Hand-over note: visit to a garden-living dealer group

Their customers want a complete outdoor kitchen that arrives in one piece: a free-standing grill island with a propane grill, a cupboard for the gas cylinder and a refrigerator. It stands on open patios all year, in sun and rain. They expect to sell 300 a year. Our factory cost must stay below 2,600 dollars.

**Look:** a white worktop that seems thick and runs down to the ground at both ends, and a warm brown front with horizontal lines.

**Size:** at most 2.4 m long, and at most 1.0 m deep over everything, for garden gates. Worktop 900 to 950 mm high, on paving that falls up to 25 mm. At most 230 kg without the cylinder, since four people carry it in on straps.

**Must take:**
- a 20 lb propane cylinder: 310 mm across, 460 mm high, 17 kg full, changed from the front without tools; supply at 27.4 mbar
- the dealers' refrigerator: 500 wide, 775 high, 565 deep, 25 kg, 120 V; its door swings 120 degrees
- a round 10 mm roasting spit, used with the hood shut

**Cooking:** at least 0.30 m² of grate, and at least 13 kW below it. Fat must be caught and emptied from the front.

**Handling:** the hood lifts with one hand, at most 50 N, and stays open by itself. Brushing past a knob mustn't start the gas. Knobs stay below 60 °C.

**Safety:**
- nothing that can burn may pass 100 °C beside the grill
- cylinder at least 50 mm above the ground
- its cupboard has at least 100 cm² of free vent area at floor level, and as much again at valve height
- gas is kept apart from the refrigerator's electrics
- the worktop carries 1,000 N, a person sitting on it

## Design

**1. What governs**

Three demands pull against each other: a 300 °C firebox beside a wooden-looking front, a heavy look at 230 kg, and a cost that 300 islands a year must carry without special tooling. The load cases are a 1,000 N person on the worktop, the hanging grill, and sun that makes the worktop grow.

**2. Refrigerator beside the grill, cylinder below it**

Stacking the refrigerator under the grill would shorten the island. But at the 950 mm limit a 775 mm refrigerator leaves 175 mm, and the insulated grill takes 227 mm below the worktop. So they stand side by side, in 2,134 mm, or 2,141 over the end vents. The cylinder uses the space under the grill. A 1 mm steel partition separates it from the refrigerator.

The counter is 762 mm deep. Knobs reach 114 mm ahead of it, so the whole is 876 mm deep. The open hood stays inside the counter's back edge.

**3. A steel skeleton under a thin skin**

Masonry loses at once: front and back walls alone, 2.8 m² without their openings × 0.1 m × 2,000 kg/m³, weigh 560 kg. I weld a frame of 40 mm square S235 tube with 1.2 mm walls, as 1.5 mm would put the island over its mass; the sills, which take the feet, have 2.5 mm, and the two posts beside the doors are 40 × 25 mm with 1.5 mm walls.

The longest free span under the worktop is the 827 mm rail behind the grill. A person over its middle gives 1,000 × 827 / 4 = 207 N·m. At its drain hole the section modulus is about 2,080 mm³, so the stress is about 100 MPa, against a yield of 235.

Eight M10 feet screw out by nearly 30 mm. The worktop can stand anywhere from 915 to 945 mm.

**4. A 12 mm worktop that looks 68 mm thick**

Counter and legs cover about 2.5 m². Stone 20 mm thick would weigh 2.5 × 0.020 × 2,700 = 135 kg; 12 mm compact laminate weighs 2.5 × 0.012 × 1,400 = 42 kg. Laminate also suits the cost aim, as an ordinary router cuts it. Mitred aprons and returns, 68 mm wide, give the thick edge.

The slab lies on 3.2 mm elastic tape, and its legs hang from it, 18 mm clear of the frame, with slotted brackets to steady their feet. Slab and frame can then grow apart, and the frame's length doesn't matter to the mitres. To the right of the grill the members stand 268 mm apart, 243 between tapes. If 1,000 N spreads over a strip as wide as that span, the slab sees 1,000 × 243 / 4 / (243 × 12² / 6) = 10 MPa. On the front edge, 75 mm ahead of the tapes, it sees 1,000 × 75 / 5,832 = 13 MPa, against the 80 that EN 438 asks of compact laminate.

**5. Boards that hide their screws**

The front and back are 15 courses of painted cedar shiplap at 58.5 mm pitch. Fibre cement wouldn't burn, but over about 2.6 m² at a mean 14 mm it would add some 35 kg. So only the board under the grill's opening, which touches the hot jacket's front plate, is fibre cement, 1.1 kg heavier than cedar. Each lip covers the tongue and screws of the board below, so rain runs off.

**6. Keeping 300 °C away from cedar**

An air gap alone won't do. A 300 °C stainless wall radiates about 1.4 kW/m² net to a panel at 100 °C, and that panel sheds only 10 × 70 = 700 W/m². So the grill hangs in a jacket: a 1 mm stainless shield, 25 mm of ceramic fibre and a 1.2 mm steel shell welded into the frame. With 0.07 W/mK in the fibre and 10 W/m²K outside at 30 °C, the shell settles where 2.8 × (300 − T) = 10 × (T − 30), at about 89 °C. Another 3 mm of air separates it from the counter.

The firebox has 6.5 mm of air on each side. Its rim rests on the shell through glass-fibre tape and doesn't touch the counter.

**7. Fire, fat and gas**

- Four 25 mm burner tubes lie at 168 mm pitch. A 1.08 mm jet passes 0.80 × 0.916 mm² × 55 m/s = 0.040 l/s of propane; at 93 MJ/m³ that is 3.7 kW.
- A bought 3.5 kW infrared burner in the back wall serves the spit. The firebox sides have 12 mm seats, and arched slots in the hood's ends pass over the spit.
- Slotted tamers shed fat past the burners into a full-width tray.
- The valves need a 3 mm push before they turn. Full flame is at 90 degrees and low at 210. Each has its own piezo igniter.
- About 100 mm of air lies between the firebox and the upper panel, and 36 slots above the knobs let air in.

**8. A hood that is its own prop**

A spring would ease the lift, but isn't needed. The hood weighs about 9.5 kg, with its centre about 195 mm ahead of the pivots and the grip 446 mm ahead: 93 × 195 / 446 = 41 N. It opens 82 degrees, about 16 past balance, and its end plates then stand on the grill's rim.

**9. The cylinder's cupboard**

Two leaves, each 347 mm wide, need half the swing of one. A half hoop locates the cylinder's foot ring and a latched strap holds its belly. Each vent has 18 louvres of 3.7 cm², so 67 cm². The cupboard has two at the floor and two at valve height, on two sides, and one under the counter. The refrigerator's bay has three.

**10. Making 300 a year**

Dies and moulds don't pay at this number, so shapes suit general machines.

- Frame: sawn, drilled in a jig, MIG welded, powder coated as one.
- Stainless 304 sheet: laser cut, bent with an inside radius of one thickness, TIG or spot welded.
- Vents: turret punched, with louvres clear of one another.
- Boards: sawn, routed on both faces, painted; the fibre cement one is cut with diamond tools under dust extraction.
- Counter parts: routed with 45 degree mitres and rounded inside corners, bonded.
- Manifold: bent from 1/2 in stainless pipe and drilled. Slots in the panel and its rear fork absorb the bend's error.
- Grates and rack: sawn rod, resistance welded.
- Knobs and bezels: turned from aluminium 6061.
- Bought: refrigerator, valves, igniters, rear burner, regulator, hinges, catches, feet, thermometer, fibre, tapes and fasteners.

**11. Order of assembly**

1. Weld the frame with floors, partition and jacket shell; coat it; fit the feet.
2. Bond counter and legs on the bench, lower them on the tape, and screw on the leg brackets.
3. Fit the front boards from the bottom up, then front returns and aprons.
4. Fit the door frame with its leaves.
5. Lay fibre and shield in the jacket.
6. Build the grill with burners, controls and hood; slide it in from the front and screw down its rim.
7. Pipe it from behind, then close the back and add the vents.
8. Lay in tamers, grates, rack and tray.
9. Slide in the refrigerator, connect the gas, and test for leaks, ignition and cooling.

**12. Check against the brief**

- Length 2,141 mm of 2,400 and depth 876 mm of 1,000: met.
- Worktop 915 to 945 mm, within 900 to 950, with nearly 30 mm of levelling for a fall of 25: met.
- Mass: to be tested. The estimate is 226 kg, and the floor that the refrigerator's bay still needs makes it 226 + 3.3 = 229. That leaves about 1 kg, which is too little to trust an estimate, so the first island must be weighed. The lifting points, the tray's stop and the rubber named below come on top, so parts to lighten must be chosen before release. With 1.5 mm walls the 40 mm square tubes would add 22.6 m × 0.33 kg/m = 7.5 kg, and miss the limit. The insulated jacket costs more than that, and I keep it.
- Carrying on straps: not shown. They would bear on the kick boards, 4 mm lower than the sills, so the sills need lifting points.
- Refrigerator: met; its niche is 532 mm wide, and 780 mm lie between the floor pan's lip and the apron, 5 more than it needs to slide in. Behind it 149 mm stay free to the rear posts. The door swings 120 degrees.
- Cylinder change without tools: met, but awkward. The doorway is 446 mm high, 433 under the catches, so the cylinder is tilted in over a 95 mm step. At 30 degrees from level it needs 310 / cos 30° + 40 × tan 30° = 381 mm.
- Cylinder 57.5 mm above ground, for at least 50: met.
- Vents 133 cm² at each level, for at least 100: met.
- Gas apart from electrics: missed. The partition separates the two bays, but both are open to the ground, where leaked propane collects before it drains away. Before release the refrigerator's bay needs a closed floor, 3.3 kg of 1 mm steel, joined to the partition, and soft rubber in the 18 mm gap between the frame and the right leg. The model has neither yet, because the bay's drain and cooling have to be worked out first: rain leaves and cooling air enters through the open floor, and a drain mustn't let gas in.
- Grate 738 × 460 mm = 0.34 m², for at least 0.30: met.
- Main burners 14.8 kW, for at least 13: to be tested, as the jet's discharge coefficient is assumed.
- Spit: met, with 12 mm seats for its 10 mm.
- Fat: caught and emptied from the front, but safe emptying is missed. The tray has no stop, because it must come out; it needs two hands when full, and one pull can drop hot fat on someone's feet. Before release it must get a stop that it passes only when both hands lift its front. The model doesn't have it yet, because its shape has to be worked out first: the tray must be guided sideways up to the stop, yet have room to grow when hot, and only 2.5 mm lie between it and the panel's foot for the lift.
- Hood about 41 N of 50, and stays open: to be tested.
- Gas needs a push and a turn: met.
- Knobs below 60 °C: to be tested. I expect about 50 °C through the stainless stem, but a very hot front wall could push one past the limit.
- Nothing that can burn above 100 °C: to be tested with thermocouples; 89 °C leaves little margin. The board under the grill's opening touches the shell's front plate, so it is fibre cement. The cedar 3 mm beside the shell, and the worktop's edge as near to it at the rim, are the first places to measure.
- 1,000 N on the worktop: to be tested. The frame has ample strength; the inside corners of the grill's cut are the weak spot, and need a proof load.
- Sun and rain all year: not shown. Powder coat doesn't reach the tubes' insides, which need a rust protection, and the laminate must be an exterior grade.
- Cost: not costed. A priced parts list and work times must show that it stays below 2,600 dollars. Laminate, stock tube, general sheet-metal machines and bought gas and cooling units serve it.

design.py (build123d, millimetres) builds the pieces and their assembly, and ends with product, the parts list, where each made piece names the folder of its shop programs. Part 1 of 3:

FILE: design.py
"""Outdoor grill island: a welded frame in shiplap, a waterfall counter, a gas grill, access doors and a refrigerator."""
from math import cos, radians, sin, tan

from build123d import *

LENGTH, HEIGHT = 2134, 915
DEPTH = 762  # 30 in
GROUND = 12  # air under legs and boards
THIN, SKIN, PLATE = 1, 1.2, 1.5  # sheet; every bend has an inside radius of one thickness

SLAB, EDGE, LAND = 12, 68, 1
TAPE_W, TAPE_T = 25, 3.2  # an elastic bed, so that slab and frame can move apart in the sun
STAND_OFF, BLOCK_H, BLOCK_L = 18, 40, 700  # the legs stand clear of the frame, and a block backs each long mitre
BRACKET_W, BRACKET_UP, BRACKET_FLOAT, BRACKET_Y = 40, 22, 8, (160, DEPTH - 160)  # slotted angles hold the legs' feet
LEG_PILOT, LEG_PILOT_DEEP = 3.5, 9
GRILL_X, BAY_W = 578, 774
FRIDGE_X, NICHE_W = 1656, 532
BAY_L, BAY_RIGHT = GRILL_X - BAY_W / 2, GRILL_X + BAY_W / 2
NICHE_L, NICHE_R = FRIDGE_X - NICHE_W / 2, FRIDGE_X + NICHE_W / 2

# Shiplap
COURSES, PITCH, REVEAL, RECESS = 15, 58.5, 6, 20
BOARD_T, LAP, TONGUE_T, LIP_T, NOTCH_R, PLAY = 15, 12.5, 7.5, 7, 3.25, 1
BOARD_W, FACE_W = PITCH + LAP, PITCH - REVEAL
SCREW_UP, SCREW_HOLE, SCREW_HEAD = BOARD_W - 9, 3.2, 5.5  # in the tongue, under the next board
COURSE_Z = [GROUND + k * PITCH for k in range(COURSES)]

# Frame of square tube
TUBE, DOOR_POST, TUBE_WALL, DOOR_POST_WALL, SILL_WALL = 40, 25, 1.2, 1.5, 2.5  # corners have a radius of two walls
FOOT_M, FOOT_PITCH, FOOT_STUD, FOOT_D, FOOT_H, FOOT_RIM, FOOT_AF, FOOT_HEX, FOOT_KEY = 10, 1.5, 80, 50, 14, 5, 17, 7, 5
NUT_HEAD, NUT_HOLE, STUD_HOLE, DRAIN = 2, 13, 11, 5
PACK = 1.6  # room beside the door frame, taken up by as many washers as it needs
FRAME_L, FRAME_R = BAY_L - PACK - DOOR_POST, BAY_RIGHT + PACK + DOOR_POST
PILOT_29, PILOT_42, CLEAR_42 = 2.3, 3.3, 4.5  # for tapping screws of 2.9 and 4.2
END, FRAME_Y = SLAB + STAND_OFF, RECESS + BOARD_T
FLOOR_Z, TOP_Z = FOOT_H + NUT_HEAD + TUBE, HEIGHT - SLAB - TAPE_T
RAIL_Y, RAIL_Z = FRAME_Y + TUBE / 2, TOP_Z - TUBE / 2
CROSS_Y = FRAME_Y + TUBE
CROSS_L = DEPTH - 2 * CROSS_Y
FRONT_POSTS = [END + TUBE / 2, FRAME_L - TUBE / 2, FRAME_R + TUBE / 2, NICHE_L - TUBE / 2, NICHE_R + TUBE / 2, LENGTH - END - TUBE / 2]
PARTITION_POST = LENGTH - FRONT_POSTS[2]  # seen from behind
REAR_POSTS = [FRONT_POSTS[0], (FRONT_POSTS[0] + PARTITION_POST) / 2, PARTITION_POST, (PARTITION_POST + FRONT_POSTS[5]) / 2, FRONT_POSTS[5]]
TOP_CROSS = FRONT_POSTS[:2] + [FRONT_POSTS[2] + k * (FRONT_POSTS[5] - FRONT_POSTS[2]) / 4 for k in range(5)]
LOW_CROSS = [FRONT_POSTS[0], BAY_L + TUBE / 2, GRILL_X, FRONT_POSTS[2], NICHE_L + 30, NICHE_R - 30, FRONT_POSTS[5]]
FEET_X = [97, 850, LENGTH - 850, LENGTH - 97]
PAN_Z, PAN_LIP = FLOOR_Z + PLATE, 11

# The place of a 20 lb cylinder: a half hoop round its foot ring, and a strap round its belly and a stay
CYLINDER_D, CYLINDER_Y, HOOP_D, HOOP_H, HOOP_ARC = 310, 400, 206, 25, 180
STAY_Y, STAY_H, STRAP_UP, STRAP_W, STRAP_T = (CYLINDER_D + TUBE) / 2, 290, 255, 25, 0.8

# Insulated jacket round the grill: a stainless shield, ceramic fibre, and a shell that is part of the frame
SHIELD_W, SHIELD_Z, SHIELD_FRONT, SHIELD_Y, SHIELD_LIP, SHIELD_DAM = BAY_W - PLAY, -203, 40, 570, 26, 12
BLANKET, JACKET_AIR, BAY_R = 25, 3, 7  # neither wood nor counter comes nearer to the shell's sides than this air
LAG_W, LAG_T = 15, 3  # glass-fibre tape keeps the rim's heat off the shell
JACKET_DRAIN, JACKET_DRAINS = 10, (500, 440)  # water leaves the shell's floor, clear of cylinder and hose
SHIELD_DRIP = 2  # the shield's back lip reaches past the shell, so that rain off the hood falls outside it
JACKET_W, JACKET_Y, JACKET_Z = FRAME_R - FRAME_L, SHIELD_Y + PLAY + BLANKET + SKIN, SHIELD_Z - PLAY - BLANKET - SKIN
JACKET_L, JACKET_H, BAY_RAIL_Z = JACKET_Y - FRAME_Y - 2 * SKIN, -LAG_T - JACKET_Z, HEIGHT + LAG_T + JACKET_Z - TUBE / 2
CUT_W, BAY_D = JACKET_W + 2 * JACKET_AIR, JACKET_Y + JACKET_AIR
CUT_L, CUT_R = GRILL_X - CUT_W / 2, GRILL_X + CUT_W / 2

# Vents in the back and the left end: at the floor, at the cylinder's valve and under the counter
VENT_W, VENT_H, VENT_SCREWS, VENT_HOLE, VENT_PILOT, END_VENT_PILOT = 324, 95, (304, 56), 4, 2.4, 2.9
VENT_X, VENT_CUT_W, VENT_CUT_H, VENT_COURSES = (300, LENGTH - 300), 270, 68, (1, 7, 12)
LOUVRE, LOUVRE_PITCH, LOUVRE_COUNT = (84, 9, 5.8), (88, 11.5), (3, 6)
VENT_UP = PITCH - REVEAL / 2
END_VENTS = [(DEPTH / 2, COURSE_Z[k] + VENT_UP) for k in VENT_COURSES[:2]]
CORD_X, CORD_W, CORD_H, CORD_COURSE = 640, 50, 45, 3  # a port that passes the refrigerator's plug

# Access doors
DOOR_Y, DOOR_Z, DOOR_H, CASING, GAP, HINGE_UP = 12, 375, 514, 34, 4, 150
LEAF_W, LEAF_H = (BAY_W - 2 * CASING - 3 * GAP) / 2, DOOR_H - 2 * CASING - 6
PULL_X = 48
PULL = dict(d=22, span=178, rise=34, angle=70, radius=33, inset=2)
HANDLE_TAP, HANDLE_TAP_DEEP, HANDLE_CLEAR = 5, 8.5, 5.5  # M5
LEAF_D, JAMB_D, JAMB_LIP, HEAD_D, HEAD_LIP = 18, 58, 22, 40, 14
JAMB_SCREWS, JAMB_SCREW_Y = (-200, 200), RAIL_Y - DOOR_Y
CATCH_X, CATCH_SCREWS, CATCH_MID = 60, 35, 7.4

# Grill: x from its middle, y from the counter's front, z from the top of the tape on the jacket
BOX_W, TRIM_W, TRIM_Z, DECK = 758, 34, -199, 7
INSIDE = BOX_W - 2 * PLATE
FRONT_Y, BACK_Y = 40, 505
REAR_Y, RIM_Y, WALL_Z, BASE_Z, FLANGE = 555, 590, -150, -180, 15
LINER_X, LINER_TOP, LINER_KNEE, LINER_DRIP, LINER_RISE = 338, -12, -30, -154.5, 10  # the firebox's inner walls
RIM_Z = THIN + PLATE
HOUSING = [(RIM_Y, THIN), (REAR_Y, THIN), (REAR_Y, 135), (480, 211), (448, 211), (448, 188)]
CHEEK = [(440, 211), (305, 145), (290, DECK - SKIN)]
PANEL_Y, PANEL_TILT, PANEL_TOP, PANEL_KNEE, PANEL_FOOT, KNOB_Z = -62, 15, -29, -125, -155, -73
SLOTS, SLOT_PITCH, SLOT, SLOT_Z = 36, 20.8, (13, 12), -17
CAP_SCREWS = [(-22, -25), (-22, -140)]
BURNER_PITCH = 168
BURNER_X = [BURNER_PITCH * (k - 1.5) for k in range(4)]
KNOB_X = sorted(BURNER_X + [BURNER_PITCH])
BEZEL_D, BEZEL_H, BEZEL_BORE, BEZEL_FLOOR, BEZEL_EDGE = 60, 10, 46, 3, 2
KNOB_D, KNOB_H, KNOB_EDGE, MARK_W, MARK_DEEP, MARK_L = 42, 26, 3, 1.5, 0.5, 14
KNOB_UP, KNOB_BORE, KNOB_SET, SET_D = 10.5, 16, 8, 5
STEM_D, STEM_FLAT, STEM_HOLE, VALVE_SCREWS, PUSH, LOW_FLAME = 8, 6.5, 12, 33, 3, 210  # the valve's own sizes
VALVE_IN, PIPE_DROP, SPIGOT_D, SPIGOT_HOLE = 24, 30, 6, 6.2  # each valve's saddle is clamped on the pipe, over a hole
SADDLE, CLAMP_SCREWS, CLAMP_GAP, SEAL_D, SEAL_T, SEAL_SQUEEZE = (16, 43), 33, 1.5, 12, 1.8, 0.3
VALVE_PLAY = 1  # the panel's slots allow for the pipe's bow
PIPE_D, PIPE_WALL, PIPE_R, PIPE_START, PIPE_X, PIPE_END = 21.3, 2.8, 45, -300, 358, 573  # 1/2 in pipe, schedule 40
NPT_D, NPT_PITCH, NPT_DEEP, COUPLING_D, COUPLING_L = 17.15, 1.411, 12, 22, 32  # 3/8-18 NPT
PIPE_HOLE, PIPE_FLOAT, FORK_X, FORK_SCREWS = 40, 10, 327, 28  # the pipe passes the jacket freely, and a slotted fork carries it
LINE_Z, HOSE_Y, ELBOW_LEG, NIPPLE_L, MADE_UP = -143, PIPE_END + COUPLING_L + 15, 28, 127, 10
BURNER_D, BURNER_WALL, BURNER_END, AIR_D, AIR_Y = 25, 1, 458, 15, 13
NOZZLE_D, JET_HOLE, JET_IN = 13, 15, 4  # the burner's mouth lies over the valve's nozzle, and slides along it when hot
JET_D = 1.08  # the jet's bore, for 3.7 kW of propane at 27.4 mbar
PORTAL_W, PORTAL_H, PORTAL_DROP = 32, 48, BURNER_D / 2 + 0.5
PORTS, PORT_D, PORT_PITCH, PORT_Y, SPARK_X, SPARK_HOLE = 36, 2.2, 10, 82, -22.5, 8.3
CARRY_Y, CARRY_ANGLES = PORT_Y + PORT_PITCH, range(-60, 61, 30)  # ports over the top take the flame from row to row
SHUTTER_L, SHUTTER_ARC, SHUTTER_SLOT, SHUTTER_SET = 26, 300, (3.2, 18.2), 2  # set: how far it covers the air holes
LEDGE_Z, LEDGE_W, LEDGE_LIP, TAB_SCREW = -57, 42, 16, 30
TAMER_L, TAMER_W, TAMER_H, TAMER_FOOT, TAMER_SLOTS, TAMER_SLOT = 428, 164, 28, 12, 12, (30, 5)
ROD_D, ROD_PITCH, RODS, GRATES = 8, 19.2, 13, 3
MID_Y = (FRONT_Y + SKIN + BACK_Y) / 2
WIRE_D, WIRES, WIRE_PITCH, RACK_Y, RACK_Z, RACK_W, CRADLE_W = 6, 8, 19, 417, 133, 742, 25
RACK_D = (WIRES - 1) * WIRE_PITCH + 2 * WIRE_D
WALL_TOP, WINDOW, WINDOW_Z, DOTS, DOT_PITCH, DOT_D, DOT_Z = 130, (456, 48), 89, 21, 22, 6, 46
REAR_SCREWS = (480, 104)
SPIT_Y, SPIT_SEAT, SPIT_SLOT = 320, 12, 18  # a spit lies in the sides, level with the rear burner
HOLD_X, HOLD_Y, HOLD_SLOT = (BOX_W + TRIM_W) / 2, (SPIT_Y - 25, SPIT_Y + 25), (9, 5)  # screws hold the grill down, and take a spit motor's bracket
COVER_X, COVER_W, COVER_D, COVER_Z, COVER_TOP = 251, 57, 22, 65, 101
COVER_SCREWS, EARTH_X, EARTH = [(266, 53), (296, 53)], COVER_X - 41, (6, 48)
TRAY_W, TRAY_H, TRAY_END = 750, 21, 515
TRAY_Y, TRAY_FRONT = PANEL_Y + 3, (-187, -157)

# Hood: drawn shut, about its pivot
PIVOT_Y, PIVOT_Z, HOOD_OPEN, HOOD_W = 403, 71, 82, 764
HOOD_NOSE, HOOD_DROP, HOOD_FACE, HOOD_TOP, HOOD_LIP, LEAN, SLOPE = -390, 58, 67, 170, 20, 12, 40
HOOD_REAR, LINER_GAP, LINER_END, PIVOT_D, BUMPER_X, BUMPER_HOLE = 88, 12, -70, 8, 372, 5
HANDLE = dict(d=19, wall=1.5, span=660, rise=66, angle=40, radius=57, inset=0)
DOUBLER, DOUBLER_UP = (70, 56), 35  # spreads the handle's load on the skin
HANDLE_UP, DIAL_UP, DIAL_HOLE, DIAL_ACCESS = 42, 130, 10.5, 45

# Refrigerator
FRIDGE_W, FRIDGE_Y, FRIDGE_TOP, BOW, SKIN_W, SKIN_TOP, SKIN_DIP, LOCK_Z = 500, -10, 828, 15, 490, 805, 27, 120
CABINET_Y, CABINET_D, CABINET_Z, FOAM, FRIDGE_PIN = 48, 490, 70, 35, (235, 12)
FRIDGE_FEET, FRIDGE_FOOT_D = (FRIDGE_W - 60, CABINET_D - 110), 30

LOW, HIGH = (Align.CENTER, Align.CENTER, Align.MIN), (Align.CENTER, Align.CENTER, Align.MAX)
TO_FRONT, TO_REAR = Rot(90, 0, 0), Rot(-90, 0, 0)  # z turned to -y, to +y
BACK = Pos(LENGTH, DEPTH) * Rot(0, 0, 180)
GRILL = Pos(GRILL_X, 0, HEIGHT + LAG_T)
DOORS = Pos(GRILL_X, DOOR_Y, DOOR_Z) * TO_FRONT
HOOD = GRILL * Pos(0, PIVOT_Y, PIVOT_Z) * Rot(-HOOD_OPEN, 0, 0)


def panel_y(z):
    return PANEL_Y - (PANEL_TOP - z) * tan(radians(PANEL_TILT))


PANEL_SIDE = [(FRONT_Y, DECK), (PANEL_Y, DECK), (PANEL_Y, PANEL_TOP), (panel_y(PANEL_KNEE), PANEL_KNEE), (PANEL_Y, PANEL_FOOT)]
PANEL = Pos(0, panel_y(KNOB_Z), KNOB_Z) * Rot(90 - PANEL_TILT, 0, 0)
VALVE = PANEL * Pos(0, 0, -SKIN)
NOZZLE = Pos(0, 0, -34) * Rot(PANEL_TILT - 180, 0, 0) * Pos(0, 0, 28)  # lies level
_, MOUTH_Y, BURNER_Z = (VALVE * NOZZLE).position
_, PIPE_Y, PIPE_Z = (VALVE * Pos(0, -PIPE_DROP, -VALVE_IN)).position
REAR_SPARK = Pos(COVER_X, BACK_Y - 9, WINDOW_Z - 4) * Rot(0, -90, 0) * Rot(0, 0, -90)
NOSE = Vector(HOOD_NOSE, -HOOD_DROP)
BROW = NOSE + Vector(sin(radians(LEAN)), cos(radians(LEAN))) * HOOD_FACE
CROWN = BROW + Vector(1 / tan(radians(SLOPE)), 1) * (HOOD_TOP - BROW.Y)
HOOD_FRONT = Pos(0, NOSE.X, NOSE.Y) * Rot(90 - LEAN, 0, 0) * Pos(0, HANDLE_UP)
DIAL = Pos(0, BROW.X, BROW.Y) * Rot(SLOPE, 0, 0) * Pos(0, DIAL_UP)
BUMPERS = [Pos(x, HOOD_NOSE + HOOD_LIP * 0.6, -HOOD_DROP) for x in (-BUMPER_X, BUMPER_X)]
HALVES = (Rot(0, 0, 0), Rot(0, 0, 180))


# ---- Shapes that several pieces share
def folded(points, t, width, plane=Plane.YZ):
    """Sheet bent along the points, which lie on one face; the metal lies to their left."""
    face = [Vector(p) for p in points]
    left = [(b - a).normalized().rotate(Axis.Z, 90) for a, b in zip(face, face[1:])]
    back = [p + (m + n) * t / (1 + m.dot(n)) for p, m, n in zip(face, left[:1] + left, left + left[-1:])]
    corners = [(q, p) if m.cross(n).Z > 0 else (p, q) for p, q, m, n in zip(face[1:], back[1:], left, left[1:])]
    with BuildPart() as sheet:
        with BuildSketch(plane):
            Polygon(*face, *reversed(back), align=None)
            for inside, outside in corners:
                fillet(vertices().sort_by_distance(inside)[0], t)
                fillet(vertices().sort_by_distance(outside)[0], 2 * t)
        extrude(amount=width / 2, both=True)
    return sheet.part


def pan(w, d, h):
    """A tray on z = 0. Its relieved corners are welded shut and dressed; the beads are left off"""
    with BuildPart() as tray:
        for plane, a, b in ((Plane.XZ, w, d), (Plane.YZ, d, w)):
            add(folded([(-a / 2, h), (-a / 2, 0), (a / 2, 0), (a / 2, h)], SKIN, b - 4 * SKIN, plane))
            with BuildSketch(plane):
                with Locations(*[(s * (a - SKIN) / 2, (h + 3 * SKIN) / 2) for s in (-1, 1)]):
                    Rectangle(SKIN, h - 3 * SKIN)
            extrude(amount=b / 2 - SKIN - 0.2, both=True)
    return tray.part


def bar(d, length):
    with BuildPart() as rod:
        Cylinder(d / 2, length, rotation=(0, 90, 0))
    return rod.part


def turned(*outline):
    with BuildPart() as body:
        with BuildSketch(Plane.XZ):
            Polygon(*outline, align=None)
        revolve(axis=Axis.Z)
    return body.part


def handle_holes(size):
    return [s * (size["span"] / 2 - size["inset"]) for s in (-1, 1)]


def handle(size):
    """Bent bar or tube; its ends are milled flat, and those of a bar are tapped."""
    run = 1 / tan(radians(size["angle"]))
    foot, knee = size["span"] / 2 + size["d"] * run, size["span"] / 2 - size["rise"] * run
    with BuildPart() as grip:
        with BuildLine(Plane.XZ) as path:
            FilletPolyline((-foot, -size["d"]), (-knee, size["rise"]), (knee, size["rise"]), (foot, -size["d"]), radius=size["radius"])
        with BuildSketch(Plane(path.line @ 0, z_dir=path.line % 0)):
            Circle(size["d"] / 2)
            if "wall" in size:
                Circle(size["d"] / 2 - size["wall"], mode=Mode.SUBTRACT)
        sweep()
        split(bisect_by=Plane.XY)
        if "wall" not in size:
            with Locations(*[(x, 0) for x in handle_holes(size)]):
                Cylinder(HANDLE_TAP / 2, HANDLE_TAP_DEEP, align=LOW, mode=Mode.SUBTRACT)
    return grip.part


# ---- Frame. Each tube: from, to, and its holes as (along, above the middle, face, diameter)
FACE, INNER, UNDER, OVER = (0, -1, 0), (0, 1, 0), (0, 0, -1), (0, 0, 1)
POST_HOLES = [(z + SCREW_UP, 0, FACE, PILOT_29) for z in COURSE_Z[:-1]]
POST_DRAIN = (FLOOR_Z + 8, 0, INNER, DRAIN)
RAIL_HOLE = (COURSE_Z[-1] + SCREW_UP - RAIL_Z, FACE, PILOT_29)
TUBES = {
    "Sill": (END, LENGTH - END, [(x, 0, *hole) for x in FEET_X for hole in ((UNDER, NUT_HOLE), (OVER, STUD_HOLE))]),
    "Post": (FLOOR_Z, TOP_Z - TUBE, [*POST_HOLES, POST_DRAIN]),
    "Door post": (FLOOR_Z, BAY_RAIL_Z - TUBE / 2, [*[(DOOR_Z + z, 0, side, PILOT_42) for z in JAMB_SCREWS for side in (UNDER, OVER)], POST_DRAIN]),
    "Cylinder stay": (PAN_Z, PAN_Z + STAY_H, [(PAN_Z + STRAP_UP, 0, INNER, PILOT_42), POST_DRAIN]),
    "Rear rail": (END, LENGTH - END, [(x, *RAIL_HOLE) for x in REAR_POSTS]),
    "Short rail": (END, FRAME_L, [(x, *RAIL_HOLE) for x in FRONT_POSTS[:2]]),
    "Long rail": (FRAME_R, LENGTH - END, [(x, *RAIL_HOLE) for x in FRONT_POSTS[2:]]),
    "Bay rail": (FRAME_L, FRAME_R, [(GRILL_X, 0, UNDER, DRAIN)]),
    "Cross member": (CROSS_Y, DEPTH - CROSS_Y, [(DEPTH / 2, 0, UNDER, DRAIN)]),
    "End member": (CROSS_Y, DEPTH - CROSS_Y, [(DEPTH / 2, 0, UNDER, DRAIN), *[(y, 0, OVER, PILOT_42) for y in BRACKET_Y]]),
}
WALLS = {**dict.fromkeys(TUBES, TUBE_WALL), "Door post": DOOR_POST_WALL, "Sill": SILL_WALL}
HIGHS = {**dict.fromkeys(TUBES, TUBE), "Door post": DOOR_POST}


def tube(name):
    start, end, holes = TUBES[name]
    with BuildPart() as member:
        with BuildSketch(Plane.YZ.offset(start)):
            RectangleRounded(TUBE, HIGHS[name], 2 * WALLS[name])
            offset(amount=-WALLS[name], mode=Mode.SUBTRACT)
        extrude(amount=end - start)
        for x, up, side, d in holes:
            with Locations(Plane((x, 0, up), z_dir=side)):
                Cylinder(d / 2, TUBE, align=LOW, mode=Mode.SUBTRACT)
    return member.part


def make_sill(): return tube("Sill")
def make_post(): return tube("Post")
def make_door_post(): return tube("Door post")
def make_rear_rail(): return tube("Rear rail")
def make_short_rail(): return tube("Short rail")
def make_long_rail(): return tube("Long rail")
def make_bay_rail(): return tube("Bay rail")
def make_cross_member(): return tube("Cross member")
def make_end_member(): return tube("End member")
def make_cylinder_stay(): return tube("Cylinder stay")

def make_cylinder_floor():
    with BuildPart() as floor:
        with BuildSketch():
            with Locations(((LOW_CROSS[1] + LOW_CROSS[3]) / 2, DEPTH / 2)):
                RectangleRounded(LOW_CROSS[3] - LOW_CROSS[1], CROSS_L - 20, 5)
            with Locations((GRILL_X, CYLINDER_Y)), GridLocations(HOOP_D / 2, 0, 2, 1):
                Circle(12, mode=Mode.SUBTRACT)  # drains
        extrude(amount=PLATE)
    return floor.part


def make_fridge_floor():
    """The refrigerator's feet stand between its lips. The bay is open behind it, for air and the cord."""
    half = (FRIDGE_FEET[1] + FRIDGE_FOOT_D) / 2 + 3 * PLATE
    return folded([(-half, PAN_LIP), (-half, 0), (half, 0), (half, PAN_LIP)], PLATE, NICHE_W - TUBE)


def make_cylinder_hoop():
    """Open toward the doors, so that the cylinder slides into it."""
    with BuildPart() as hoop:
        with BuildSketch(Plane.XZ), Locations((HOOP_D / 2, 0)):
            Rectangle(PLATE, HOOP_H, align=Align.MIN)
        revolve(axis=Axis.Z, revolution_arc=HOOP_ARC)
    return hoop.part

def make_partition():
    """Keeps the cylinder's bay from the refrigerator's: it laps on two posts and two cross members."""
    high = RAIL_Z - FLOOR_Z + TUBE / 2
    with BuildPart() as wall:
        with BuildSketch(Plane.YZ), Locations((DEPTH / 2, RAIL_Z - high / 2)):
            Rectangle(CROSS_L + TUBE, high)
            with GridLocations(CROSS_L + TUBE, high, 2, 2):
                RectangleRounded(TUBE + PLAY, TUBE + PLAY, 2, mode=Mode.SUBTRACT)
        extrude(amount=THIN)
    return wall.part


def make_leg_bracket():
    with BuildPart() as bracket:
        add(folded([(0, BRACKET_UP + FLANGE), (0, 0), (STAND_OFF + TUBE, 0)], PLATE, BRACKET_W, Plane.XZ))
        for plane in (Plane((STAND_OFF + TUBE / 2, 0, 0)), Plane((0, 0, BRACKET_UP), x_dir=(0, 0, 1), z_dir=(1, 0, 0))):
            with BuildSketch(plane):
                SlotCenterToCenter(BRACKET_FLOAT, HOLD_SLOT[1])
            extrude(amount=PLATE, mode=Mode.SUBTRACT)
    return bracket.part


# ---- Shiplap. Each board: from x, to x, the posts behind it, its courses, and notches as (middle x, width, lower y, upper y)
DOOR_LOW, DOOR_HIGH = DOOR_Z - DOOR_H / 2 - PLAY - COURSE_Z[1], DOOR_Z + DOOR_H / 2 + PLAY - COURSE_Z[10]
DOOR_COURSES, GRILL_COURSES = range(2, 10), range(12, COURSES)
BOARDS = {
    "Kick board": (END, LENGTH - END, FRONT_POSTS, [0], [(FRIDGE_X, NICHE_W + 2 * PLAY, FACE_W, 2 * BOARD_W)]),
    "Sill board": (END, NICHE_L - PLAY, FRONT_POSTS[:4], [1], [(GRILL_X, BAY_W + 2 * PLAY, DOOR_LOW, 2 * BOARD_W)]),
    "Head board": (END, NICHE_L - PLAY, FRONT_POSTS[:4], [10], [(GRILL_X, BAY_W + 2 * PLAY, -BOARD_W, DOOR_HIGH)]),
    "Grill board": (END, NICHE_L - PLAY, FRONT_POSTS[:4], [11], [(GRILL_X, CUT_W, FACE_W, 2 * BOARD_W)]),
    "Left board": (END, BAY_L - PLAY, FRONT_POSTS[:2], DOOR_COURSES, []),
    "Middle board": (BAY_RIGHT + PLAY, NICHE_L - PLAY, FRONT_POSTS[2:4], DOOR_COURSES, []),
    "Upper left board": (END, CUT_L, FRONT_POSTS[:2], GRILL_COURSES, []),
    "Upper middle board": (CUT_R, NICHE_L - PLAY, FRONT_POSTS[2:4], GRILL_COURSES, []),
    "Right board": (NICHE_R + PLAY, LENGTH - END, FRONT_POSTS[4:], range(1, COURSES), []),
    "Rear board": (END, LENGTH - END, REAR_POSTS, [k for k in range(COURSES) if k != CORD_COURSE and not {k, k - 1} & {*VENT_COURSES}], []),
    "Rear cord board": (END, LENGTH - END, REAR_POSTS, [CORD_COURSE], [(CORD_X, CORD_W, -BOARD_W, CORD_H)]),
    "Rear lower vent board": (END, LENGTH - END, REAR_POSTS, VENT_COURSES, [(x, VENT_CUT_W, VENT_UP - VENT_CUT_H / 2, 2 * BOARD_W) for x in VENT_X]),
    "Rear upper vent board": (END, LENGTH - END, REAR_POSTS, [k + 1 for k in VENT_COURSES], [(x, VENT_CUT_W, -BOARD_W, VENT_UP - PITCH + VENT_CUT_H / 2) for x in VENT_X]),
}
VENT_PILOTS = {name: [(x + s * VENT_SCREWS[0] / 2, y) for x in VENT_X for s in (-1, 1)]
               for name, y in (("Rear lower vent board", VENT_UP - VENT_SCREWS[1] / 2), ("Rear upper vent board", VENT_UP - PITCH + VENT_SCREWS[1] / 2))}


def board(name):
    """Face up, with its lip at y = 0."""
    start, end, posts, _, notches = BOARDS[name]
    with BuildPart() as plank:
        with BuildSketch(Plane.YZ.offset(start)):
            Rectangle(BOARD_W, BOARD_T, align=Align.MIN)
            Rectangle(LAP + PLAY, BOARD_T - LIP_T, align=Align.MIN, mode=Mode.SUBTRACT)
            with Locations((FACE_W, TONGUE_T)):
                Rectangle(BOARD_W, BOARD_T, align=Align.MIN, mode=Mode.SUBTRACT)
        extrude(amount=end - start)
        with Locations(*[(x, SCREW_UP, TONGUE_T) for x in posts]):
            CounterSinkHole(SCREW_HOLE / 2, SCREW_HEAD / 2, counter_sink_angle=90)
        for x, width, low, high in notches:
            with BuildSketch(), Locations((x, (low + high) / 2)):
                RectangleRounded(width, high - low, NOTCH_R)
            extrude(amount=BOARD_T, mode=Mode.SUBTRACT)
        for spot in VENT_PILOTS.get(name, []):
            with Locations(spot):
                Hole(VENT_PILOT / 2)
    return plank.part


def make_kick_board(): return board("Kick board")
def make_sill_board(): return board("Sill board")
def make_head_board(): return board("Head board")
def make_grill_board(): return board("Grill board")
def make_left_board(): return board("Left board")
def make_middle_board(): return board("Middle board")
def make_upper_left_board(): return board("Upper left board")
def make_upper_middle_board(): return board("Upper middle board")
def make_right_board(): return board("Right board")
def make_rear_board(): return board("Rear board")
def make_rear_cord_board(): return board("Rear cord board")
def make_rear_lower_vent_board(): return board("Rear lower vent board")
def make_rear_upper_vent_board(): return board("Rear upper vent board")


def make_vent():
    long, wide, high = LOUVRE
    with BuildPart() as hood:
        with BuildSketch(Plane.XZ):
            Trapezoid(long, high, 45, align=(Align.CENTER, Align.MIN))
        extrude(amount=wide / 2, both=True)
        split(bisect_by=Plane((0, wide / 2, 0), z_dir=(0, high, wide)), keep=Keep.BOTTOM)
    with BuildPart() as vent:
        with BuildSketch():
            Rectangle(VENT_W, VENT_H)
            with GridLocations(*VENT_SCREWS, 2, 2):
                Circle(VENT_HOLE / 2, mode=Mode.SUBTRACT)
        extrude(amount=THIN)
        with GridLocations(*LOUVRE_PITCH, *LOUVRE_COUNT):
            add(Pos(0, 0, THIN) * hood.part)
            add(hood.part, mode=Mode.SUBTRACT)
    return vent.part


# ---- Counter. Each slab's corners, seen on its face, and which of the edges that follow them are mitred
SLABS = {
    "Counter": ([(LAND, LAND), (LENGTH - LAND, LAND), (LENGTH - LAND, DEPTH - LAND), (LAND, DEPTH - LAND)], (0, 1, 2, 3)),
    "Waterfall leg": ([(LAND, GROUND), (DEPTH - LAND, GROUND), (DEPTH - LAND, HEIGHT - LAND), (LAND, HEIGHT - LAND)], (1, 2, 3)),
    "Left return": ([(LAND, GROUND), (EDGE, GROUND), (EDGE, HEIGHT - EDGE), (LAND, HEIGHT - LAND)], (3,)),
    "Right return": ([(LENGTH - EDGE, GROUND), (LENGTH - LAND, GROUND), (LENGTH - LAND, HEIGHT - LAND), (LENGTH - EDGE, HEIGHT - EDGE)], (1,)),
    "Short apron": ([(EDGE, HEIGHT - EDGE), (CUT_L, HEIGHT - EDGE), (CUT_L, HEIGHT - LAND), (LAND, HEIGHT - LAND)], (2,)),
    "Long apron": ([(CUT_R, HEIGHT - EDGE), (LENGTH - EDGE, HEIGHT - EDGE), (LENGTH - LAND, HEIGHT - LAND), (CUT_R, HEIGHT - LAND)], (2,)),
    "Rear apron": ([(EDGE, HEIGHT - EDGE), (LENGTH - EDGE, HEIGHT - EDGE), (LENGTH - LAND, HEIGHT - LAND), (LAND, HEIGHT - LAND)], (2,)),
}


def slab(name):
    """Its face lies on z = 0."""
    corners, mitred = SLABS[name]
    with BuildPart() as panel:
        with BuildSketch():
            Polygon(*corners, align=None)
        extrude(amount=-SLAB)
        for k in mitred:
            a, b = Vector(corners[k]), Vector(corners[(k + 1) % 4])
            inward = (b - a).normalized().rotate(Axis.Z, 90)
            split(bisect_by=Plane(a - (0, 0, LAND), z_dir=inward + (0, 0, 1)))
    return panel.part


def make_counter():
    with BuildPart() as counter:
        add(slab("Counter"))
        with BuildSketch(), Locations((GRILL_X, 0)):
            RectangleRounded(CUT_W, 2 * BAY_D, BAY_R)
        extrude(amount=-SLAB, mode=Mode.SUBTRACT)
    return counter.part


LEG_PILOTS = [(y, FLOOR_Z + BRACKET_UP) for y in BRACKET_Y]
END_VENT_PILOTS = [(y + a * VENT_SCREWS[0] / 2, z + b * VENT_SCREWS[1] / 2) for y, z in END_VENTS for b in (-1, 1) for a in (-1, 1)]


def make_waterfall_leg():
    with BuildPart() as leg:
        add(slab("Waterfall leg"))
        with Locations(*[(y, z, -SLAB) for y, z in LEG_PILOTS]):
            Cylinder(LEG_PILOT / 2, LEG_PILOT_DEEP, align=LOW, mode=Mode.SUBTRACT)
    return leg.part


def make_vented_leg():
    """The left leg."""
    with BuildPart() as leg:
        add(make_waterfall_leg())
        with BuildSketch(), Locations(*END_VENTS):
            RectangleRounded(VENT_CUT_W, VENT_CUT_H, BAY_R)
        extrude(amount=-SLAB, mode=Mode.SUBTRACT)
        with Locations(*END_VENT_PILOTS):
            Hole(END_VENT_PILOT / 2)
    return leg.part


def make_corner_block(): return strip(SLAB, BLOCK_L, BLOCK_H)
def make_left_return(): return slab("Left return")
def make_right_return(): return slab("Right return")
def make_short_apron(): return slab("Short apron")
def make_long_apron(): return slab("Long apron")
def make_rear_apron(): return slab("Rear apron")


# ---- Access doors, with their faces on z = 0
def casing(length, outer, inner):
    """A channel with mitred ends, its outer edge on y = 0."""
    half, bend = length / 2 - 0.1, 2 * SKIN
    end = [(half - bend, 0), (half - bend, bend), (half - CASING + bend, CASING - bend), (half - CASING, CASING - bend), (half - CASING, CASING)]
    end = [(x + 0.1, y) for x, y in end]
    with BuildPart() as member:
        add(folded([(CASING, -inner), (CASING, 0), (0, 0), (0, -outer)], SKIN, length))
        with BuildSketch():
            Polygon(*end, *[(-x, y) for x, y in reversed(end)], align=None)
        extrude(amount=-max(outer, inner), mode=Mode.INTERSECT)
    return member.part


def make_door_jamb():
    with BuildPart() as jamb:
        add(casing(DOOR_H, JAMB_D, JAMB_LIP))
        with Locations(*[Pos(x, 0, -JAMB_SCREW_Y) * TO_FRONT for x in JAMB_SCREWS]):
            Hole(CLEAR_42 / 2)
    return jamb.part


CATCH_Z = -LEAF_D - THIN
CATCH_HOLES = [(x + s * CATCH_SCREWS / 2, CATCH_Z - CATCH_MID) for x in (-CATCH_X, CATCH_X) for s in (-1, 1)]


def make_door_rail():
    with BuildPart() as rail:
        add(casing(BAY_W, HEAD_LIP, HEAD_D))
        with Locations(*[Pos(x, CASING, z) * TO_FRONT for x, z in CATCH_HOLES]):
            Hole(PILOT_29 / 2, 2 * SKIN)
    return rail.part


PULL_AT = Pos((LEAF_W + GAP) / 2 - PULL_X, 0) * Rot(0, 0, 90)
PULL_SCREWS = [PULL_AT * Pos(x, 0) for x in handle_holes(PULL)]


def make_door_leaf():
    with BuildPart() as leaf:
        add(pan(LEAF_W, LEAF_H, LEAF_D), rotation=(180, 0, 0))
        with Locations(*PULL_SCREWS):
            Hole(HANDLE_CLEAR / 2)
    return leaf.part


def make_door_liner():
    """Ferritic stainless, so that the magnet holds it"""
    with BuildPart() as liner:
        with BuildSketch():
            RectangleRounded(LEAF_W - 1, LEAF_H - 1, 2)
            with Locations(*PULL_SCREWS):
                Circle(7, mode=Mode.SUBTRACT)  # for the screwdriver
        extrude(amount=THIN)
    return liner.part


def make_door_handle(): return handle(PULL)


# ---- Jacket
JACKET_MID, HOLDS = (FRAME_Y + JACKET_Y) / 2, [(s * HOLD_X, y) for s in (-1, 1) for y in HOLD_Y]


def make_jacket_shell():
    """Its flanges cover the blankets and carry the grill."""
    side = [(JACKET_W / 2, JACKET_Z), (JACKET_W / 2, -LAG_T), (JACKET_W / 2 - BLANKET, -LAG_T)]
    with BuildPart() as shell:
        with Locations((0, JACKET_MID)):
            add(folded([(-x, z) for x, z in side[::-1]] + side, SKIN, JACKET_L, Plane.XZ))
        with Locations(*[(x, y, -LAG_T) for x, y in HOLDS]):
            Hole(PILOT_42 / 2, 2 * SKIN)
        with Locations((0, JACKET_MID, JACKET_Z + SKIN)), GridLocations(*JACKET_DRAINS, 2, 2):
            Hole(JACKET_DRAIN / 2, 2 * SKIN)
    return shell.part


def jacket_end(y, opening):
    with BuildPart() as end:
        with BuildSketch(Plane.XZ.offset(-y)):
            with Locations((0, JACKET_Z + JACKET_H / 2)):
                RectangleRounded(JACKET_W, JACKET_H, 2 * SKIN)
            add(opening, mode=Mode.SUBTRACT)
        extrude(amount=SKIN)
    return end.part


def make_jacket_front(): return jacket_end(FRAME_Y + SKIN, RectangleRounded(JACKET_W - 2 * BLANKET, -2 * (SHIELD_Z + SHIELD_DAM), 5))
def make_jacket_back(): return jacket_end(JACKET_Y, Pos(PIPE_X, PIPE_Z) * Circle(PIPE_HOLE / 2))


def make_heat_shield():
    """Lines the jacket and hangs on its flanges; a dam closes its front."""
    half, start = SHIELD_W / 2 - THIN, SHIELD_FRONT + 2 * THIN
    side = [(half, SHIELD_Z + THIN), (half, THIN), (half + SHIELD_LIP, THIN)]
    with BuildPart() as shield:
        with Locations((0, (start + SHIELD_Y) / 2)):
            add(folded(side[::-1] + [(-x, z) for x, z in side], THIN, SHIELD_Y - start, Plane.XZ))
        add(folded([(SHIELD_FRONT, SHIELD_Z + SHIELD_DAM), (SHIELD_FRONT, SHIELD_Z), (SHIELD_FRONT + FLANGE, SHIELD_Z)], THIN, SHIELD_W - 6 * THIN))
        with Locations(*[(x, y, THIN) for x, y in HOLDS]):
            Hole(HOLD_SLOT[0] / 2, 2 * THIN)
    return shield.part


def make_shield_back():
    with BuildPart() as back:
        add(folded([(SHIELD_Y - FLANGE, SHIELD_Z + THIN), (SHIELD_Y, SHIELD_Z + THIN), (SHIELD_Y, 0), (JACKET_Y + SHIELD_DRIP, 0)], THIN, SHIELD_W - 4 * THIN))
        with Locations(Pos(PIPE_X, SHIELD_Y, PIPE_Z) * TO_REAR):
            Hole(PIPE_HOLE / 2, 2 * THIN)
    return back.part


# ---- Grill
def firebox_side(hand):
    """Its bottom flange is the grease tray's runner."""
    with BuildPart() as side:
        with Locations((0, (TRAY_Y + REAR_Y) / 2)):
            add(folded([(BOX_W / 2 - 20, BASE_Z), (BOX_W / 2, BASE_Z), (BOX_W / 2, WALL_Z)], PLATE, REAR_Y - TRAY_Y, Plane.XZ))
        with BuildSketch(Plane.YZ.offset(INSIDE / 2)):
            Polygon((TRAY_Y, WALL_Z), (REAR_Y, WALL_Z), *HOUSING[2:4], *CHEEK, (TRAY_Y, DECK - SKIN), align=None)
            fillet(vertices().filter_by_position(Axis.Y, 100, 300), 8)
            chamfer(vertices().group_by(Axis.X)[0].sort_by(Axis.Y)[-1], 4)
            with Locations((PIVOT_Y, PIVOT_Z)):
                Circle(3.1, mode=Mode.SUBTRACT)
            with Locations(*CAP_SCREWS):
                Circle(PILOT_42 / 2, mode=Mode.SUBTRACT)
            SlotCenterPoint((SPIT_Y - 20, WINDOW_Z + 12), (SPIT_Y, WINDOW_Z), SPIT_SEAT, mode=Mode.SUBTRACT)
        extrude(amount=PLATE)
        if hand < 0:
            mirror(about=Plane.YZ, mode=Mode.REPLACE)
    return side.part


def make_left_side(): return firebox_side(-1)
def make_right_side(): return firebox_side(1)


def make_rim_trim():
    """Carries the grill on the jacket, and covers it."""
    with BuildPart() as trim:
        add(folded([(RIM_Y, RIM_Z), (-PLATE, RIM_Z), (-PLATE, TRIM_Z)], PLATE, TRIM_W))
        with BuildSketch(Plane.XY.offset(RIM_Z)), Locations(*[(0, y) for y in HOLD_Y]):
            SlotOverall(*HOLD_SLOT)
        extrude(amount=-PLATE, mode=Mode.SUBTRACT)
    return trim.part


def make_front_wall():
    with BuildPart() as wall:
        add(folded([(FRONT_Y - FLANGE, WALL_Z), (FRONT_Y + SKIN, WALL_Z), (FRONT_Y + SKIN, DECK - SKIN), (FRONT_Y - FLANGE, DECK - SKIN)], SKIN, INSIDE))
        with BuildSketch(Plane.XZ.offset(-FRONT_Y)):
            with Locations(*[(x, BURNER_Z - PORTAL_DROP) for x in BURNER_X]):
                with Locations((0, PORTAL_W / 2)):
                    Circle(PORTAL_W / 2)
                    Rectangle(PORTAL_W, PORTAL_H - PORTAL_W / 2, align=(Align.CENTER, Align.MIN))
                with Locations((SPARK_X, PORTAL_DROP)):
                    Circle(SPARK_HOLE / 2)
        extrude(amount=-SKIN, mode=Mode.SUBTRACT)
        add(ducts(), mode=Mode.SUBTRACT)
    return wall.part


def ducts():
    """Behind each side liner the walls are cut away, for cooling air and the gas lines"""
    with BuildPart() as room:
        with BuildSketch(Plane.XZ), Locations((0, BASE_Z)), GridLocations(INSIDE, 0, 2, 1):
            RectangleRounded(INSIDE - 2 * (LINER_X + 2 * SKIN), 2 * (LINER_KNEE - BASE_Z), 3)
        extrude(amount=-REAR_Y)
    return room.part


FORK_HOLES = [(FORK_X, PIPE_Z + s * FORK_SCREWS / 2) for s in (-1, 1)]

def make_back_wall():
    with BuildPart() as wall:
        add(folded([(REAR_Y - 3, WALL_TOP), (BACK_Y, WALL_TOP), (BACK_Y, WALL_Z), (BACK_Y + FLANGE, WALL_Z)], SKIN, INSIDE))
        with BuildSketch(Plane.XZ.offset(-BACK_Y)):
            with Locations((0, WINDOW_Z)):
                RectangleRounded(*WINDOW, 2)
            with Locations((EARTH_X, WINDOW_Z - WINDOW[1] / 2)):
                Rectangle(*EARTH, mode=Mode.SUBTRACT)  # a tongue that the spark jumps to
            with Locations((0, DOT_Z)), GridLocations(DOT_PITCH, 0, DOTS, 1):
                Circle(DOT_D / 2)
            with Locations((0, REAR_SCREWS[1])), GridLocations(REAR_SCREWS[0], 0, 2, 1):
                Circle(CLEAR_42 / 2)
            with Locations(*COVER_SCREWS, *FORK_HOLES):
                Circle(PILOT_42 / 2)
            with Locations((COVER_X + COVER_W - 12, REAR_SPARK.position.Z)):
                Circle(5)  # for the spark lead
        extrude(amount=-SKIN, mode=Mode.SUBTRACT)
        add(ducts(), mode=Mode.SUBTRACT)
    return wall.part


def make_rear_housing():
    return folded([(RIM_Y, THIN + SKIN), (REAR_Y, THIN + SKIN), *HOUSING[2:]], SKIN, INSIDE)


def ledge():
    """Grates lie on its lip, tamers on its foot"""
    top, low = DECK - 2 * ROD_D, LEDGE_Z - SKIN
    return folded([(LEDGE_LIP, top), (0, top), (0, low), (LEDGE_W, low)], SKIN, 2 * LINER_X - 4)


def make_front_ledge():
    with BuildPart() as front:
        add(ledge())
        with Locations(*[(x, 0, BURNER_Z - PORTAL_DROP) for x in BURNER_X]):  # the burners lift out here
            Box(PORTAL_W + 4, 2 * LEDGE_W, PORTAL_H, align=LOW, mode=Mode.SUBTRACT)
    return front.part


def make_rear_ledge():
    with BuildPart() as rear:
        add(ledge())
        with Locations(*[(x, TAB_SCREW, LEDGE_Z) for x in BURNER_X]):
            Hole(PILOT_42 / 2, 2 * SKIN)
    return rear.part


def make_side_liner():
    """Shuts the side and the gas lines off from the fire, places the tamers, drips into the tray and holds it down"""
    x = LINER_X + SKIN
    return folded([(INSIDE / 2 - 0.3, LINER_DRIP + LINER_RISE), (x, LINER_DRIP), (x, LINER_KNEE), (INSIDE / 2, LINER_TOP)], SKIN, BACK_Y - FRONT_Y - SKIN, Plane.XZ)

def make_pipe_fork():
    """Is set to the pipe as it lies, and then carries it"""
    with BuildPart() as fork:
        with BuildSketch(Plane.XZ.offset(-BACK_Y - SKIN)):
            with Locations(((FORK_X + PIPE_X) / 2 + 2, PIPE_Z)):
                RectangleRounded(PIPE_X - FORK_X + 2 * PIPE_FLOAT + 2, 2 * FORK_SCREWS, 3)
            with Locations((PIPE_X + PIPE_FLOAT / 2, PIPE_Z + PLAY / 2)):
                SlotCenterToCenter(2 * PIPE_FLOAT, PIPE_D + PLAY, mode=Mode.SUBTRACT)
            with Locations(*FORK_HOLES):
                SlotCenterToCenter(PIPE_FLOAT, CLEAR_42, rotation=90, mode=Mode.SUBTRACT)
        extrude(amount=-PLATE)
    return fork.part


def make_rack_cradle():
    floor, half = RACK_Z - 1.5 * WIRE_D - PLATE, RACK_D / 2 + 3 * PLATE
    return folded([(-half, RACK_Z), (-half, floor), (half, floor), (half, RACK_Z)], PLATE, CRADLE_W)


def make_igniter_cover():
    front, spark = BACK_Y - COVER_D, REAR_SPARK.position
    with BuildPart() as cover:
        with Locations((COVER_X + 3 + (COVER_W - 3) / 2, 0)):
            add(folded([(BACK_Y, COVER_Z - 20), (BACK_Y, COVER_Z + SKIN), (front + SKIN, COVER_Z + SKIN), (front + SKIN, COVER_TOP)], SKIN, COVER_W - 3))
        with Locations((0, 0, spark.Z)):  # the tab that carries the electrode
            add(folded([(COVER_X, BACK_Y - 1), (COVER_X, front), (COVER_X + 10, front)], SKIN, 2 * (COVER_TOP - spark.Z), Plane.XY))
        with Locations(REAR_SPARK):
            Hole(SPARK_HOLE / 2, 2 * SKIN)
        with Locations(*[Pos(x, BACK_Y, z) * TO_FRONT for x, z in COVER_SCREWS]):
            Hole(CLEAR_42 / 2, 2 * SKIN)
    return cover.part


def make_control_panel():
    with BuildPart() as panel:
        add(folded(PANEL_SIDE, SKIN, BOX_W))
        with BuildSketch(Plane.XZ.offset(-PANEL_Y)), Locations((0, SLOT_Z)), GridLocations(SLOT_PITCH, 0, SLOTS, 1):
            RectangleRounded(*SLOT, 3)
        extrude(amount=-SKIN, mode=Mode.SUBTRACT)
        with BuildSketch(PANEL), Locations(*[(x, 0) for x in KNOB_X]):
            Circle(STEM_HOLE / 2)
            with GridLocations(VALVE_SCREWS, 0, 2, 1):
                SlotCenterToCenter(VALVE_PLAY, CLEAR_42, rotation=90)
        extrude(amount=-SKIN, mode=Mode.SUBTRACT)
    return panel.part


def make_panel_cap():
    with BuildPart() as cap:
        with BuildSketch(Plane.YZ):
            Polygon((-2, DECK), *PANEL_SIDE[1:], (-2, PANEL_FOOT), align=None)
            fillet(vertices(), 2 * SKIN)
            with Locations(*CAP_SCREWS):
                Circle(CLEAR_42 / 2, mode=Mode.SUBTRACT)
        extrude(amount=PLATE / 2, both=True)
    return cap.part


TICKS = (90, 180, 90 + LOW_FLAME)  # anticlockwise, as the valve opens


def make_bezel():
    with BuildPart() as bezel:
        Cylinder(BEZEL_D / 2, BEZEL_H, align=LOW)
        chamfer(edges().sort_by(Axis.Z)[-1], BEZEL_EDGE)
        with Locations((0, 0, BEZEL_H)):
            CounterBoreHole(STEM_HOLE / 2, BEZEL_BORE / 2, BEZEL_H - BEZEL_FLOOR)
        with GridLocations(VALVE_SCREWS, 0, 2, 1):
            Hole(CLEAR_42 / 2)
        for angle in TICKS:  # off, high and low
            with Locations(Rot(0, 0, angle) * Pos(BEZEL_BORE / 2, 0, BEZEL_H)):
                Box(BEZEL_D - BEZEL_BORE, MARK_W, MARK_DEEP, align=HIGH, mode=Mode.SUBTRACT)
    return bezel.part


def make_knob():
    with BuildPart() as knob:
        Cylinder(KNOB_D / 2, KNOB_H, align=LOW)
        chamfer(edges().sort_by(Axis.Z)[-1], KNOB_EDGE)
        Cylinder(STEM_D / 2, KNOB_BORE, align=LOW, mode=Mode.SUBTRACT)
        with Locations(Pos(0, 0, KNOB_SET) * TO_FRONT):  # the set screw bears on the stem's flat
            Cylinder(SET_D / 2, KNOB_D, align=LOW, mode=Mode.SUBTRACT)
        with BuildSketch(Plane.XY.offset(KNOB_H)), Locations((0, KNOB_D / 2)):
            SlotCenterToCenter(2 * MARK_L, MARK_W, rotation=90)  # pointer
        extrude(amount=-MARK_DEEP, mode=Mode.SUBTRACT)
    return knob.part


PIPE_CAP = Pos(PIPE_START, PIPE_Y, PIPE_Z) * Rot(0, -90, 0)
PIPE_INLET = Pos(PIPE_X, PIPE_END, PIPE_Z) * TO_REAR
ELBOW_MOUTH = Pos(0, 0, HOSE_Y - PIPE_END - COUPLING_L) * TO_REAR * Pos(0, 0, ELBOW_LEG)
SEAT = Pos(0, -PIPE_DROP, -VALVE_IN) * TO_REAR  # the pipe's middle under a valve, z toward the valve
PIPE_PORTS = [VALVE * Pos(x, 0) * SEAT * Pos(0, 0, PIPE_D / 2) for x in KNOB_X]


def make_manifold():
    with BuildPart() as pipe:
        with BuildLine():
            FilletPolyline(PIPE_CAP.position, (PIPE_X, PIPE_Y, PIPE_Z), PIPE_INLET.position, radius=PIPE_R)
        with BuildSketch(PIPE_CAP):
            Circle(PIPE_D / 2)
            Circle(PIPE_D / 2 - PIPE_WALL, mode=Mode.SUBTRACT)
        sweep()
        with Locations(*PIPE_PORTS):
            Hole(SPIGOT_HOLE / 2, PIPE_D / 2)
    return pipe.part


def make_pipe_cap(): return turned((0, 0), (PIPE_D / 2, 0), (PIPE_D / 2, PLATE), (0, PLATE))


PORTS_Y = [PORT_Y + k * PORT_PITCH for k in range(PORTS)]
TUBE_START, AIR_AT = MOUTH_Y - JET_IN + SKIN, MOUTH_Y + AIR_Y
SHUTTER_R, SHUTTER_Y = BURNER_D / 2 + 0.1, AIR_AT + (AIR_D + SHUTTER_L) / 2 - SHUTTER_SET
SHUTTER_SCREW = SHUTTER_Y + SHUTTER_SET - AIR_D / 2  # underneath, where a driver reaches it with the tray out


def make_burner_tube():
    with BuildPart() as burner:
        with BuildSketch(Plane.XZ.offset(-TUBE_START)):
            Circle(BURNER_D / 2)
            Circle(BURNER_D / 2 - BURNER_WALL, mode=Mode.SUBTRACT)
        extrude(amount=TUBE_START - BURNER_END)
        with Locations(*[Pos(0, y) * Rot(0, 90, 0) for y in PORTS_Y]):
            Hole(PORT_D / 2)
        with Locations(*[Pos(0, CARRY_Y) * Rot(0, angle, 0) for angle in CARRY_ANGLES]):
            Cylinder(PORT_D / 2, BURNER_D, align=LOW, mode=Mode.SUBTRACT)
        with Locations(Pos(0, AIR_AT) * Rot(0, 90, 0)):
            Hole(AIR_D / 2)  # primary air
        with Locations((0, SHUTTER_SCREW)):
            Cylinder(PILOT_29 / 2, BURNER_D, align=HIGH, mode=Mode.SUBTRACT)
    return burner.part


def make_burner_mouth():
    """Keeps the tube on the valve's nozzle, and leaves the air to the shutter"""
    with BuildPart() as mouth:
        with BuildSketch(Plane.XZ.offset(SKIN - TUBE_START)):
            Circle(BURNER_D / 2)
            Rectangle(BURNER_D - BURNER_WALL, 2 * BURNER_D, mode=Mode.INTERSECT)
            Circle(JET_HOLE / 2, mode=Mode.SUBTRACT)
        extrude(amount=-SKIN)
    return mouth.part


def make_burner_tail():
    """Closes the tube and lies on the ledge"""
    top = LEDGE_Z + SKIN - BURNER_Z
    with BuildPart() as tail:
        add(folded([(BACK_Y - 20, top), (BURNER_END, top), (BURNER_END, 0)], SKIN, BURNER_D + 4))
        with BuildSketch(Plane.XZ.offset(-BURNER_END)):
            Circle(BURNER_D / 2 + 2)
        extrude(amount=-SKIN)
        with Locations((0, BACK_Y - TAB_SCREW, top)):
            Hole(CLEAR_42 / 2)
    return tail.part


def make_air_shutter():
    """Slides along the burner, from clear of the air holes to right over them"""
    with BuildPart() as shutter:
        with BuildSketch(Plane.XY.rotated((0, 90 - SHUTTER_ARC / 2, 0))), Locations((SHUTTER_R + THIN / 2, 0)):
            Rectangle(THIN, SHUTTER_L)
        revolve(axis=Axis.Y, revolution_arc=SHUTTER_ARC)
        with BuildSketch():
            SlotOverall(*SHUTTER_SLOT[::-1], rotation=90)
        extrude(amount=-BURNER_D, mode=Mode.SUBTRACT)
    return shutter.part


def make_flame_tamer():
    half, eave = TAMER_W / 2, TAMER_W / 2 - TAMER_FOOT
    with BuildPart() as tamer:
        add(folded([(-half, 0), (-eave, 0), (0, TAMER_H), (eave, 0), (half, 0)], THIN, TAMER_L, Plane.XZ))
        for s in (-1, 1):
            with BuildSketch(Plane((s * 0.65 * eave, 0, 0.35 * TAMER_H), x_dir=(eave, 0, -s * TAMER_H), z_dir=(s * TAMER_H, 0, eave))):
                with GridLocations(0, TAMER_L / (TAMER_SLOTS + 1), 1, TAMER_SLOTS):
                    SlotOverall(*TAMER_SLOT)
            extrude(amount=THIN, mode=Mode.SUBTRACT)
    return tamer.part


ROD_L, BEARER_L = BACK_Y - FRONT_Y - 5, RODS * ROD_PITCH - 1.6


def make_grate_rod(): return bar(ROD_D, ROD_L)
def make_grate_bearer(): return bar(ROD_D, BEARER_L)
def make_rack_wire(): return bar(WIRE_D, RACK_W)
def make_rack_bearer(): return bar(WIRE_D, RACK_D)


def make_grease_tray():
    """A channel; its front and back are seam welded to it, so that it holds fat."""
    return folded([(-TRAY_W / 2, TRAY_H), (-TRAY_W / 2, 0), (TRAY_W / 2, 0), (TRAY_W / 2, TRAY_H)], SKIN, TRAY_END - TRAY_Y, Plane.XZ)


def make_tray_back():
    with BuildPart() as back:
        with BuildSketch(Plane.XZ), Locations((0, TRAY_H / 2)):
            Rectangle(TRAY_W, TRAY_H)
            fillet(vertices().group_by(Axis.Y)[0], 2 * SKIN)
        extrude(amount=-SKIN)
    return back.part


def make_tray_front():
    """Its bottom lip is the finger pull."""
    low, high = TRAY_FRONT
    return folded([(TRAY_Y - SKIN, high), (TRAY_Y - SKIN, low), (TRAY_Y + 12, low)], SKIN, BOX_W + 2 * PLATE)
